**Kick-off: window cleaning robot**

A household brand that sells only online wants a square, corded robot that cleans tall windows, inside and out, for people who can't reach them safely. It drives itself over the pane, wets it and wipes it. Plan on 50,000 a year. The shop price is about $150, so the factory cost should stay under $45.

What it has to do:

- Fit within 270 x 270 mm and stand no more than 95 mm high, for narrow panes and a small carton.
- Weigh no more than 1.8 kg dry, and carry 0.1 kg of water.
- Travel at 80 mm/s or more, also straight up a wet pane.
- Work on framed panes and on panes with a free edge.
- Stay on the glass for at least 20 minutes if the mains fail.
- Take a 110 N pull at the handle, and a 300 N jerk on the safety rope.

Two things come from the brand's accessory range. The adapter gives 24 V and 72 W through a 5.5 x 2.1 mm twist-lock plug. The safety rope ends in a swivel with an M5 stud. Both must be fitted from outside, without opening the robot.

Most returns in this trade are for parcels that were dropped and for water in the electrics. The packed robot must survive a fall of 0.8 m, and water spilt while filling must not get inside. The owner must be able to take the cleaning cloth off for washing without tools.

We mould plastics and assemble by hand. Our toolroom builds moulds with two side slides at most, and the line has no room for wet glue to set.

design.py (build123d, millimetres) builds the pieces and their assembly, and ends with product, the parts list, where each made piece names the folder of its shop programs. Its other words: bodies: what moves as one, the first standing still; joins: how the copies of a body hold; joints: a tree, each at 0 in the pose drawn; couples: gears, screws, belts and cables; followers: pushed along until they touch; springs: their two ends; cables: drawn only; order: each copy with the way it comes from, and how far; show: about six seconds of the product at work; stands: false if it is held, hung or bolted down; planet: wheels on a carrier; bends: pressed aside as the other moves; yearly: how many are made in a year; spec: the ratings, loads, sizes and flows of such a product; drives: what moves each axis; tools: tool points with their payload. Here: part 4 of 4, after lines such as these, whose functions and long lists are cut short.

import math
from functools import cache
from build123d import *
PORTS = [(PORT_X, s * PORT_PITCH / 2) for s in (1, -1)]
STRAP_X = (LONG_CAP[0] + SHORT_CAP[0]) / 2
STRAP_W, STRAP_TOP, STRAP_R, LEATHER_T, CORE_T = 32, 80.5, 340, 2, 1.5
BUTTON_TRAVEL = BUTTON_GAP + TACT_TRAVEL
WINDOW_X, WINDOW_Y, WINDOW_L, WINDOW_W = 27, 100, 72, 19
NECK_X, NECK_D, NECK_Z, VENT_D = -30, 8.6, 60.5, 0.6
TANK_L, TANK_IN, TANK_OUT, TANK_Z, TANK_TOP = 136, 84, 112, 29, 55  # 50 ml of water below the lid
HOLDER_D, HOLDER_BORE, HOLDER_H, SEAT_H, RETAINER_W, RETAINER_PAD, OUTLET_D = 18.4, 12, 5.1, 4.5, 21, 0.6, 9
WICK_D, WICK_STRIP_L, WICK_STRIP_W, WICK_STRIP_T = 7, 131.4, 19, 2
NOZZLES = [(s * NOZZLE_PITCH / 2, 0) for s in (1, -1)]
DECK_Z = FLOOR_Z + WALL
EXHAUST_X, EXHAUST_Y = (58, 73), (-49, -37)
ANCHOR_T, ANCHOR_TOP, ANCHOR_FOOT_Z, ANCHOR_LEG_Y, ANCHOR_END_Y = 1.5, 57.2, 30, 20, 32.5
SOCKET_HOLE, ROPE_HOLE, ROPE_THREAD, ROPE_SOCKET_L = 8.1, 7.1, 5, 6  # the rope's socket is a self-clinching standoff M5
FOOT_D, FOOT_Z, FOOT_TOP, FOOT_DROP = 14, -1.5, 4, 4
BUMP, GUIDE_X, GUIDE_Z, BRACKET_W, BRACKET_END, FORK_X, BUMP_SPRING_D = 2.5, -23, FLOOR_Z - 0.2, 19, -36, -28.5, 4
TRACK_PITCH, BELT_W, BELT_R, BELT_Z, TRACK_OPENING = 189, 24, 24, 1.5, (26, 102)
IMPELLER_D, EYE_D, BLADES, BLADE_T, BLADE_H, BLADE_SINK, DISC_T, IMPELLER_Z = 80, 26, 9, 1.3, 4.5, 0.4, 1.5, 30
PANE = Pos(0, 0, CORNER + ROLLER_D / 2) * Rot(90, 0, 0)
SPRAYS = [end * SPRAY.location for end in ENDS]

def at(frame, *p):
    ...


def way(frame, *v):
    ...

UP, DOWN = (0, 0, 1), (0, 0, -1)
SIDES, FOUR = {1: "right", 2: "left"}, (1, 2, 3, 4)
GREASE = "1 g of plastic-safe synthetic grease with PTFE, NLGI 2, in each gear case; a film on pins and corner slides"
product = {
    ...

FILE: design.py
    "show": [
        {"move": {"button": BUTTON_TRAVEL}, "seconds": 0.3},
        {"move": {"button": 0, "fan": 720, "float": BELT_Z, **{f"foot {k}": BELT_Z - FOOT_Z for k in FOUR}}, "seconds": 0.8},
        {"move": {"fan": 2160, "right track": 400, "left track": 400}, "seconds": 1.5, "steady": True},
        {"move": {"fan": 2520, "right track": 405, "left track": 405, "bump 1": BUMP, "bump 2": BUMP, "roller 1": 40, "roller 2": -40}, "seconds": 0.4},
        {"move": {"fan": 3240, "right track": 300, "left track": 300, "bump 1": 0, "bump 2": 0}, "seconds": 0.7},
        {"move": {"fan": 4680, "right track": 655, "left track": -55}, "seconds": 1.4, "steady": True},
        {"move": {"fan": 5400, "right track": 850, "left track": 140, "foot 1": 0, "foot 2": 0}, "seconds": 0.9},
    ],
    "stands": False,  # it hangs on the pane by suction
    "spec": {
        "size": [245, 245, 81], "grams": 1600, "volts": 24, "watts": 72, "mates": [["Rope socket-1", f"M{ROPE_THREAD}"]], "grease": GREASE,
        "flows": [{"of": "air", "bar": 0.08, "in": at(PANE, EYE_D / 3, 0, DECK_Z + 2), "out": at(PANE, sum(EXHAUST_X) / 2, sum(EXHAUST_Y) / 2, DECK_Z + 3), "bore": 2},
                  *[{"of": "water", "bar": 0.005, "in": at(PANE, NECK_X, s * WINDOW_Y, TANK_TOP - 3), "out": at(spray, NOZZLES[0][0] + (WICK_D + HOLDER_BORE) / 4, 0, 1), "bore": 0.8} for s, spray in zip((1, -1), SPRAYS)]],
        # A fall on the rope, and the pull that takes it off the pane by its handle
        "loads": [{"on": "Rope socket-1", "newtons": 300, "way": way(PANE, *UP), "at": at(PANE, *PORTS[1], ANCHOR_TOP)},
                  {"on": "Strap core-1", "newtons": 110, "way": way(PANE, *UP), "at": at(PANE, STRAP_X, 0, STRAP_TOP - LEATHER_T)}],
    },
}
